We need a master gear for double-flank gear testers. Our customers are gear shops that roll every production gear in tight mesh against a master and read runout, tooth errors and size from a dial. Their work gears are 10/12 pitch stub spur gears, 20° pressure angle, 20 to 60 teeth and 8 to 16 mm wide. The teeth stand 2.12 mm above the pitch circle and go 2.65 mm below it, and are up to 0.1 mm thinner than half the circular pitch. The setting sheets assume a 32-tooth master with a testing diameter of 3.209 in, so those two are fixed.

It sits on the tester's fixed vertical arbor: plain, ground to 31.745 to 31.748 mm, 25 mm long above a shoulder 50 mm across. The work gear occupies at most the zone from 1.5 to 17.5 mm above that shoulder. The inspector turns the work gear, and the master follows at up to 60 rpm. The spring pushes the two together with up to 35 N. Accuracy has to be AGMA 2015-2 grade M2, including the standard 1 1/4 in master bore, and the master mustn't put more than 0.02 mm of error into the mean work radius. Rooms are at 20 °C, with light oil about. People change masters with one hand all day, so keep it under 0.8 kg. It should stay in grade for a year of daily use, and a worn one should be brought back into grade, not scrapped.

Figure on about 100 a year in small lots. This is a premium product: accuracy sells it, though we still watch the hours. We're an ordinary gear-tool shop with grinding, wire erosion, milling, hobbing, shaping, turning, heat treatment and a measuring room. Outside we can get forgings, castings, sintered parts, coatings and the usual bar and bearings.

**Design reasoning**

**What the gear has to do**

The master is a gauge. Four things reach the dial: the shape of its flanks, the position of those flanks about the bore, the thickness of its teeth, and the bore's play on the arbor. Strength hardly matters.

- The 35 N spring force is shared by a left and a right flank. Each carries 35 / (2 × sin 20°) = 51 N.
- The worst contact is the master's tip near the root of a 20-tooth gear only 8 mm wide. The relative radius there is about 2.6 mm. With 51 / 8 = 6.4 N/mm, contact pressure is √(6.4 × 115,000 / (π × 2.6)), about 300 MPa. Hardened steel carries that easily, so wear decides the material.
- Arbor friction, at an assumed coefficient of 0.12, is 0.12 × 35 N × 15.9 mm = 67 N mm. The work gear's teeth can turn the master against that.

**Decisions**

1. **One solid ring, the same thickness throughout.** A toothed ring on a separate hub would save tool steel, but it puts another fit between flanks and arbor, and any movement there after grinding goes straight into the runout. A thinned web would save mass that we don't need to save, and its uneven section would distort more in hardening. A raised hub would add turning and keep the whole face from being lapped in one plane. The plain ring leaves 22 mm of steel between bore and tooth roots.

2. **The bore runs directly on the arbor.** A ball bearing would turn more freely but add its own runout. A keyway has nothing to drive and would be a place for a crack to start in hardening. The bore is 31.75 mm, +0.005/0, which gives 0.002 to 0.010 mm of diametral clearance. The spring always takes this up on the same side, so it shifts the mean reading by at most 0.005 mm and doesn't appear as runout. At 60 rpm the sliding speed is π × 31.75 mm × 1/s = 0.1 m/s, so a film of light oil is enough.

3. **Width 19.05 mm (3/4 in).** The work reaches 17.5 mm above the shoulder. The tips have a 0.4 mm chamfer at each end, so full-height teeth run from 0.4 to 18.65 mm and cover the whole zone. Using all 25 mm of the arbor would bring the mass to about 0.9 kg, over the limit. At 19.05 mm it is about 0.7 kg.

4. **Tooth thickness follows from the testing diameter.** The module is 2.54 mm, so the pitch diameter is 81.28 mm and the base diameter 76.378 mm. An ordinary tooth of half the circular pitch, 3.990 mm, would have a testing diameter of 3.200 in, and every radius read from the setting sheets would be 0.114 mm out. For 3.209 in (81.509 mm) the tooth must be thicker by 0.229 × tan 20° = 0.083 mm, which makes it 4.073 mm on the pitch circle.

5. **Stub height, measured from the testing circle.** The tips stand 1/12 in (2.117 mm) above it, for an outside diameter of 85.74 mm. A full-depth addendum of 2.54 mm would leave only 0.11 mm at the root of a nominal work gear. A tooth 0.1 mm thinner lets the gears close by 0.1 / (2 × tan 20°) = 0.14 mm, so the tip would touch bottom and give a false reading. The stub tip keeps about 0.39 mm even then. Contact ratio is lowest with a full-thickness 20-tooth gear, at about 1.37, so one pair takes over before the last lets go.

6. **The root stays out of the mesh.** Whole depth is 5 mm. The tips of the thinnest work gears still clear the root by about 0.63 mm. The involute starts at 77.5 mm diameter. The deepest contact, worked out for a rack with the thinnest teeth, is at about 77.9 mm, so every work gear touches true involute. Below 77.5 mm the flank runs on straight into a flat root with 0.5 mm corner radii. The radii end below the start of the involute and give the hardening stresses no sharp corner.

7. **High-speed steel M2, 62 to 64 HRC, uncoated.** Case-hardened steel would be cheaper, but each regrind eats into the hard layer. M2 is hard right through. An oil-hardening tool steel is also hard right through, but it is tempered at a low temperature and softens more readily if the wheel heats it. M2 is tempered at about 550 °C. Carbide would wear longer, but it chips when knocked and costs much more to grind. A coating would be ground off at the first regrind, and any unevenness in it would come out of the 0.0035 mm profile limit.

8. **Limits tied to the bore axis.**
   - Tooth runout 0.007 mm; profile, single pitch and lead 0.0035 mm each.
   - Tip runout 0.008 mm and face runout 0.004 mm.
   - Tooth thickness ±0.005 mm, which moves the testing radius by 0.005 / (2 × tan 20°) = 0.007 mm.
   - Flanks Ra 0.4 µm; bore and upper face Ra 0.2 µm. The lower face is ground and lapped in the same way.

   Thickness is gauged as a span over four teeth, nominally 27.461 mm. Over four teeth the anvils touch close to the pitch circle, well clear of tip and root.

**Making a hundred a year**

Small lots don't pay for a forging die. Sintering would need a press tool as well, and the flanks would still have to be ground.

1. Saw slugs from annealed 90 mm bar. The 85.74 mm outside diameter leaves about 2 mm a side to clean up.
2. Turn, drill and bore, with the bore and seating face cut in one chucking so that they start square. Leave 0.15 to 0.2 mm a side for grinding. Cut the chamfers now, while the steel is soft, oversize by the grinding allowances so that they finish at 0.4 mm on the tips and 0.3 mm on the bore.
3. Hob the teeth, leaving 0.10 to 0.20 mm on each flank, and deburr. The root is cut to size here. The straight teeth and flat faces let the hob run out at both ends.
4. Harden from about 1200 °C, freeze, and temper three times, so that the size stays stable afterwards.
5. Grind and lap both faces. Grind and hone the bore, which becomes the datum for everything after it.
6. Grind the tips and flanks with the gear located on its bore. Parallel faces let it be clamped without bending the mandrel.
7. Measure every gear against the limits, mark its data and measured testing diameter on the flat face, oil it and box it.

There are no bought parts beyond the bar.

**Putting it on the tester**

1. Clean the bore, faces and arbor, and let master and work settle to 20 °C.
2. Oil the bore lightly and wipe the flanks dry.
3. Lower the gear squarely onto the shoulder without force, marked face up. Its weight keeps it seated.
4. Check the face runout, mount the work gear, set the spring and let the gears into mesh.

**Check against the brief**

| Target | Verdict |
|---|---|
| 32 teeth, testing diameter 3.209 in | Met: 81.509 mm nominal, 81.495 to 81.522 mm at the thickness limits |
| Meshes with 20 to 60 teeth, thinnest included | Met: contact ratio at least 1.36 at the limits, clearance at least about 0.39 mm |
| Arbor fit and length | Met: 0.002 to 0.010 mm clearance; 19.05 mm of the 25 mm used |
| Covers 1.5 to 17.5 mm | Met: full-height teeth from 0.4 to 18.65 mm |
| Error in mean radius under 0.02 mm | Not shown at the limits, and to be tested: tooth thickness and bore play take 0.007 + 0.005 = 0.012 mm, and flank form errors add to that. A profile error of 0.0035 mm on both flanks can add up to 0.0035 / sin 20° = 0.010 mm, or 0.022 mm before any lead error is counted, so the limits on thickness and flank form must be tightened before release |
| Grade M2 | Specified; to be tested on every gear |
| 35 N, 60 rpm | Met: about 300 MPa contact pressure, where hardened gear steels endure over 1,000 MPa; 0.1 m/s in the bore |
| Under 0.8 kg | Met: about 0.7 kg |
| A year in grade | Not shown yet: run a master through a year's turns at 35 N and remeasure its flanks and bore before we release it. To be tested again at the yearly calibration |
| Can be brought back into grade | Missed so far: worn flanks can be reground to grade, but the testing diameter then falls below the fixed 3.209 in, and grinding can't restore a bore worn past 31.755 mm. Hold the release until a trial repair has shown that worn flanks and bore can be built up with hard plating, bought outside, and ground back to their original size and grade; each repair will cost more. The model doesn't include this plating repair yet: it still has only the new, unplated gear |
| Premium cost | Not costed: the hours for each step, flank grinding above all, and the price of the bar still have to be worked out |

**Trade-offs**

- Regrinding thins the teeth, so a master that is only reground no longer suits the fixed setting sheets and can't go back into use on them. This one I don't accept: it stays open until the plating repair is proven.
- Flank grinding is likely to take most of the cost. Hobbed teeth alone would not hold 0.0035 mm after hardening.
- The root stays as hobbed, so the wheel may leave a small step where it runs out. That step must stay below the start of the involute.
- The 0.005 mm bore band needs honing; I keep it because the bore standard asks for it.
- M2 rusts, so the gear has to be stored oiled.

design.py (build123d, millimetres) builds the pieces and their assembly, and ends with product, the parts list, where each made piece names the folder of its shop programs. Its other words: order: each copy with the way it comes from, and how far; teeth: the notes of a comb; part_of: the larger machine; yearly: how many are made in a year; spec: the ratings, loads, sizes and flows of such a product; tolerances: datums, sizes and fits that matter, by piece.

FILE: design.py
from math import acos, cos, degrees, pi, radians, tan

from build123d import *


MATERIAL = "high-speed steel M2"
MESH_NEWTONS = 35  # the tester's spring at its strongest

# Teeth: 10/12 pitch involute stub, as on the gears that it checks; 10 sets the spacing, 12 the height
TEETH = 32
MODULE = IN / 10
ADDENDUM = IN / 12
PRESSURE_ANGLE = 20
TESTING_D = 3.209 * IN
WHOLE_DEPTH = 5
FORM_D = 77.5  # the involute starts here, below the deepest contact of a stub rack
ROOT_FILLET = 0.5
FLANK_STEPS = 10  # divisions of the involute, from its start to the tip

# Body
WIDTH = 0.75 * IN
BORE_D = 1.25 * IN  # slips on the tester's standard 1 1/4 in master-gear arbor
TIP_CHAMFER = 0.4
BORE_CHAMFER = 0.3

# Limits at 20 C; accuracy to the bore's axis as for an AGMA 2015-2 grade M2 master
ACCURACY = {"tooth runout": 0.007, "profile": 0.0035, "single pitch": 0.0035, "lead": 0.0035,
            "tip runout": 0.008, "face runout": 0.004}
THICKNESS_LIMIT = 0.005  # plus or minus
WIDTH_LIMIT = 0.005  # plus or minus
BORE_OVER = 0.005
TIP_UNDER = 0.025
FLANK_RA = 0.4
SEAT_RA = 0.2
SPAN_TEETH = 4  # the tooth thickness is gauged across so many teeth

PITCH_D = TEETH * MODULE
BASE_D = PITCH_D * cos(radians(PRESSURE_ANGLE))
TIP_D = TESTING_D + 2 * ADDENDUM
ROOT_D = TIP_D - 2 * WHOLE_DEPTH
THICKNESS = pi * MODULE / 2 + (TESTING_D - PITCH_D) * tan(radians(PRESSURE_ANGLE))
GAP_WIDTH = pi * MODULE - THICKNESS
FACE_R = (BORE_D + ROOT_D) / 4  # where the faces are gauged


def involute(d):
    """Radians that the involute has wound on from the base circle at diameter d."""
    pressure = acos(BASE_D / d)
    return tan(pressure) - pressure


def tooth_sizes(thickness):
    """The sizes by which teeth of that thickness on the pitch circle are gauged and used."""
    span = BASE_D * ((SPAN_TEETH - 1) * pi / TEETH + thickness / PITCH_D + involute(PITCH_D))
    testing_d = TESTING_D + (thickness - THICKNESS) / tan(radians(PRESSURE_ANGLE))
    return {"tooth thickness": thickness, f"span over {SPAN_TEETH} teeth": span, "testing diameter": testing_d}


def flank_point(d):
    """The point at diameter d on the +Y flank of the gap that lies on +X."""
    angle = GAP_WIDTH / PITCH_D + involute(d) - involute(PITCH_D)
    return Vector(d / 2, 0).rotate(Axis.Z, degrees(angle))


def tooth_gap():
    """One gap, on +X: involute flanks that run on straight into a flat root with round corners."""
    rise = (TIP_D - FORM_D) / FLANK_STEPS
    with BuildSketch(mode=Mode.PRIVATE) as gap:
        with BuildLine():
            flank = Spline([flank_point(FORM_D + step * rise) for step in range(FLANK_STEPS + 2)])
            foot, slope = flank @ 0, flank % 0
            corner = foot - slope * ((foot.X - ROOT_D / 2) / slope.X)
            Line(corner, foot)
            mirror(about=Plane.XZ)
            for end in (corner, flank @ 1):
                Line(end, (end.X, -end.Y))
        make_face()
        fillet(gap.vertices().group_by(Axis.X)[0], ROOT_FILLET)
    return gap.sketch


def make_master_gear():
    gap = tooth_gap()
    with BuildPart() as gear:
        # Ring: the gear idles on its arbor, so the bore has no keyway
        with BuildSketch():
            Circle(TIP_D / 2)
            Circle(BORE_D / 2, mode=Mode.SUBTRACT)
        extrude(amount=WIDTH)

        # The lower face seats on the arbor's shoulder, flat and chamfered like the upper
        bore_edges, tip_edges = gear.edges().filter_by(GeomType.CIRCLE).group_by(SortBy.RADIUS)
        chamfer(bore_edges, BORE_CHAMFER)
        chamfer(tip_edges, TIP_CHAMFER)

        # Teeth
        with BuildSketch():
            with PolarLocations(0, TEETH):
                add(gap)
        extrude(amount=WIDTH, mode=Mode.SUBTRACT)
    return gear.part


if __name__ == "__main__":
    assembly = Compound(children=[
        Location((0, 0, 0)) * make_master_gear(),  # Master gear-1
    ])

product = {
    "name": "Spur master gear",
    "part_of": "double-flank gear tester",
    "yearly": 100,
    "pieces": {"Master gear": {"folder": "master_gear", "material": MATERIAL, "finish": "ground steel"}},
    # In use it turns all round, either way, on the tester's arbor; that is no piece, so no joint
    "order": [{"put": ["Master gear-1"]}],
    "spec": {
        "size": [TIP_D, TIP_D, WIDTH],
        "grams": 650,
        "rpm": 60,
        "mates": [["Master gear-1", "wheel bore 31.75"]],
        # The resultant of two flanks in tight mesh, at one point
        "loads": [{"on": "Master gear-1", "newtons": MESH_NEWTONS, "way": [-1, 0, 0],
                   "at": [PITCH_D / 2, GAP_WIDTH / 2, WIDTH / 2]}],
    },
    "tolerances": {"Master gear": {
        "general": "ISO 2768-fH",
        "datums": [[FACE_R, 0, 0], [BORE_D / 2, 0, WIDTH / 2]],
        "features": [{"at": [BORE_D / 2, 0, WIDTH / 2], "size": [0, BORE_OVER], "ra": SEAT_RA},
                     {"at": [FACE_R, 0, WIDTH], "place": WIDTH_LIMIT, "ra": SEAT_RA},
                     {"at": [0, 0, WIDTH / 2], "d": TIP_D, "size": [-TIP_UNDER, 0], "position": ACCURACY["tip runout"]}],
        # Gear data: these hold on every flank in place of the general class, and each gear is measured to them
        "teeth": {"least": tooth_sizes(THICKNESS - THICKNESS_LIMIT),
                  "most": {**tooth_sizes(THICKNESS + THICKNESS_LIMIT), **ACCURACY},
                  "ra": FLANK_RA},
    }},
}
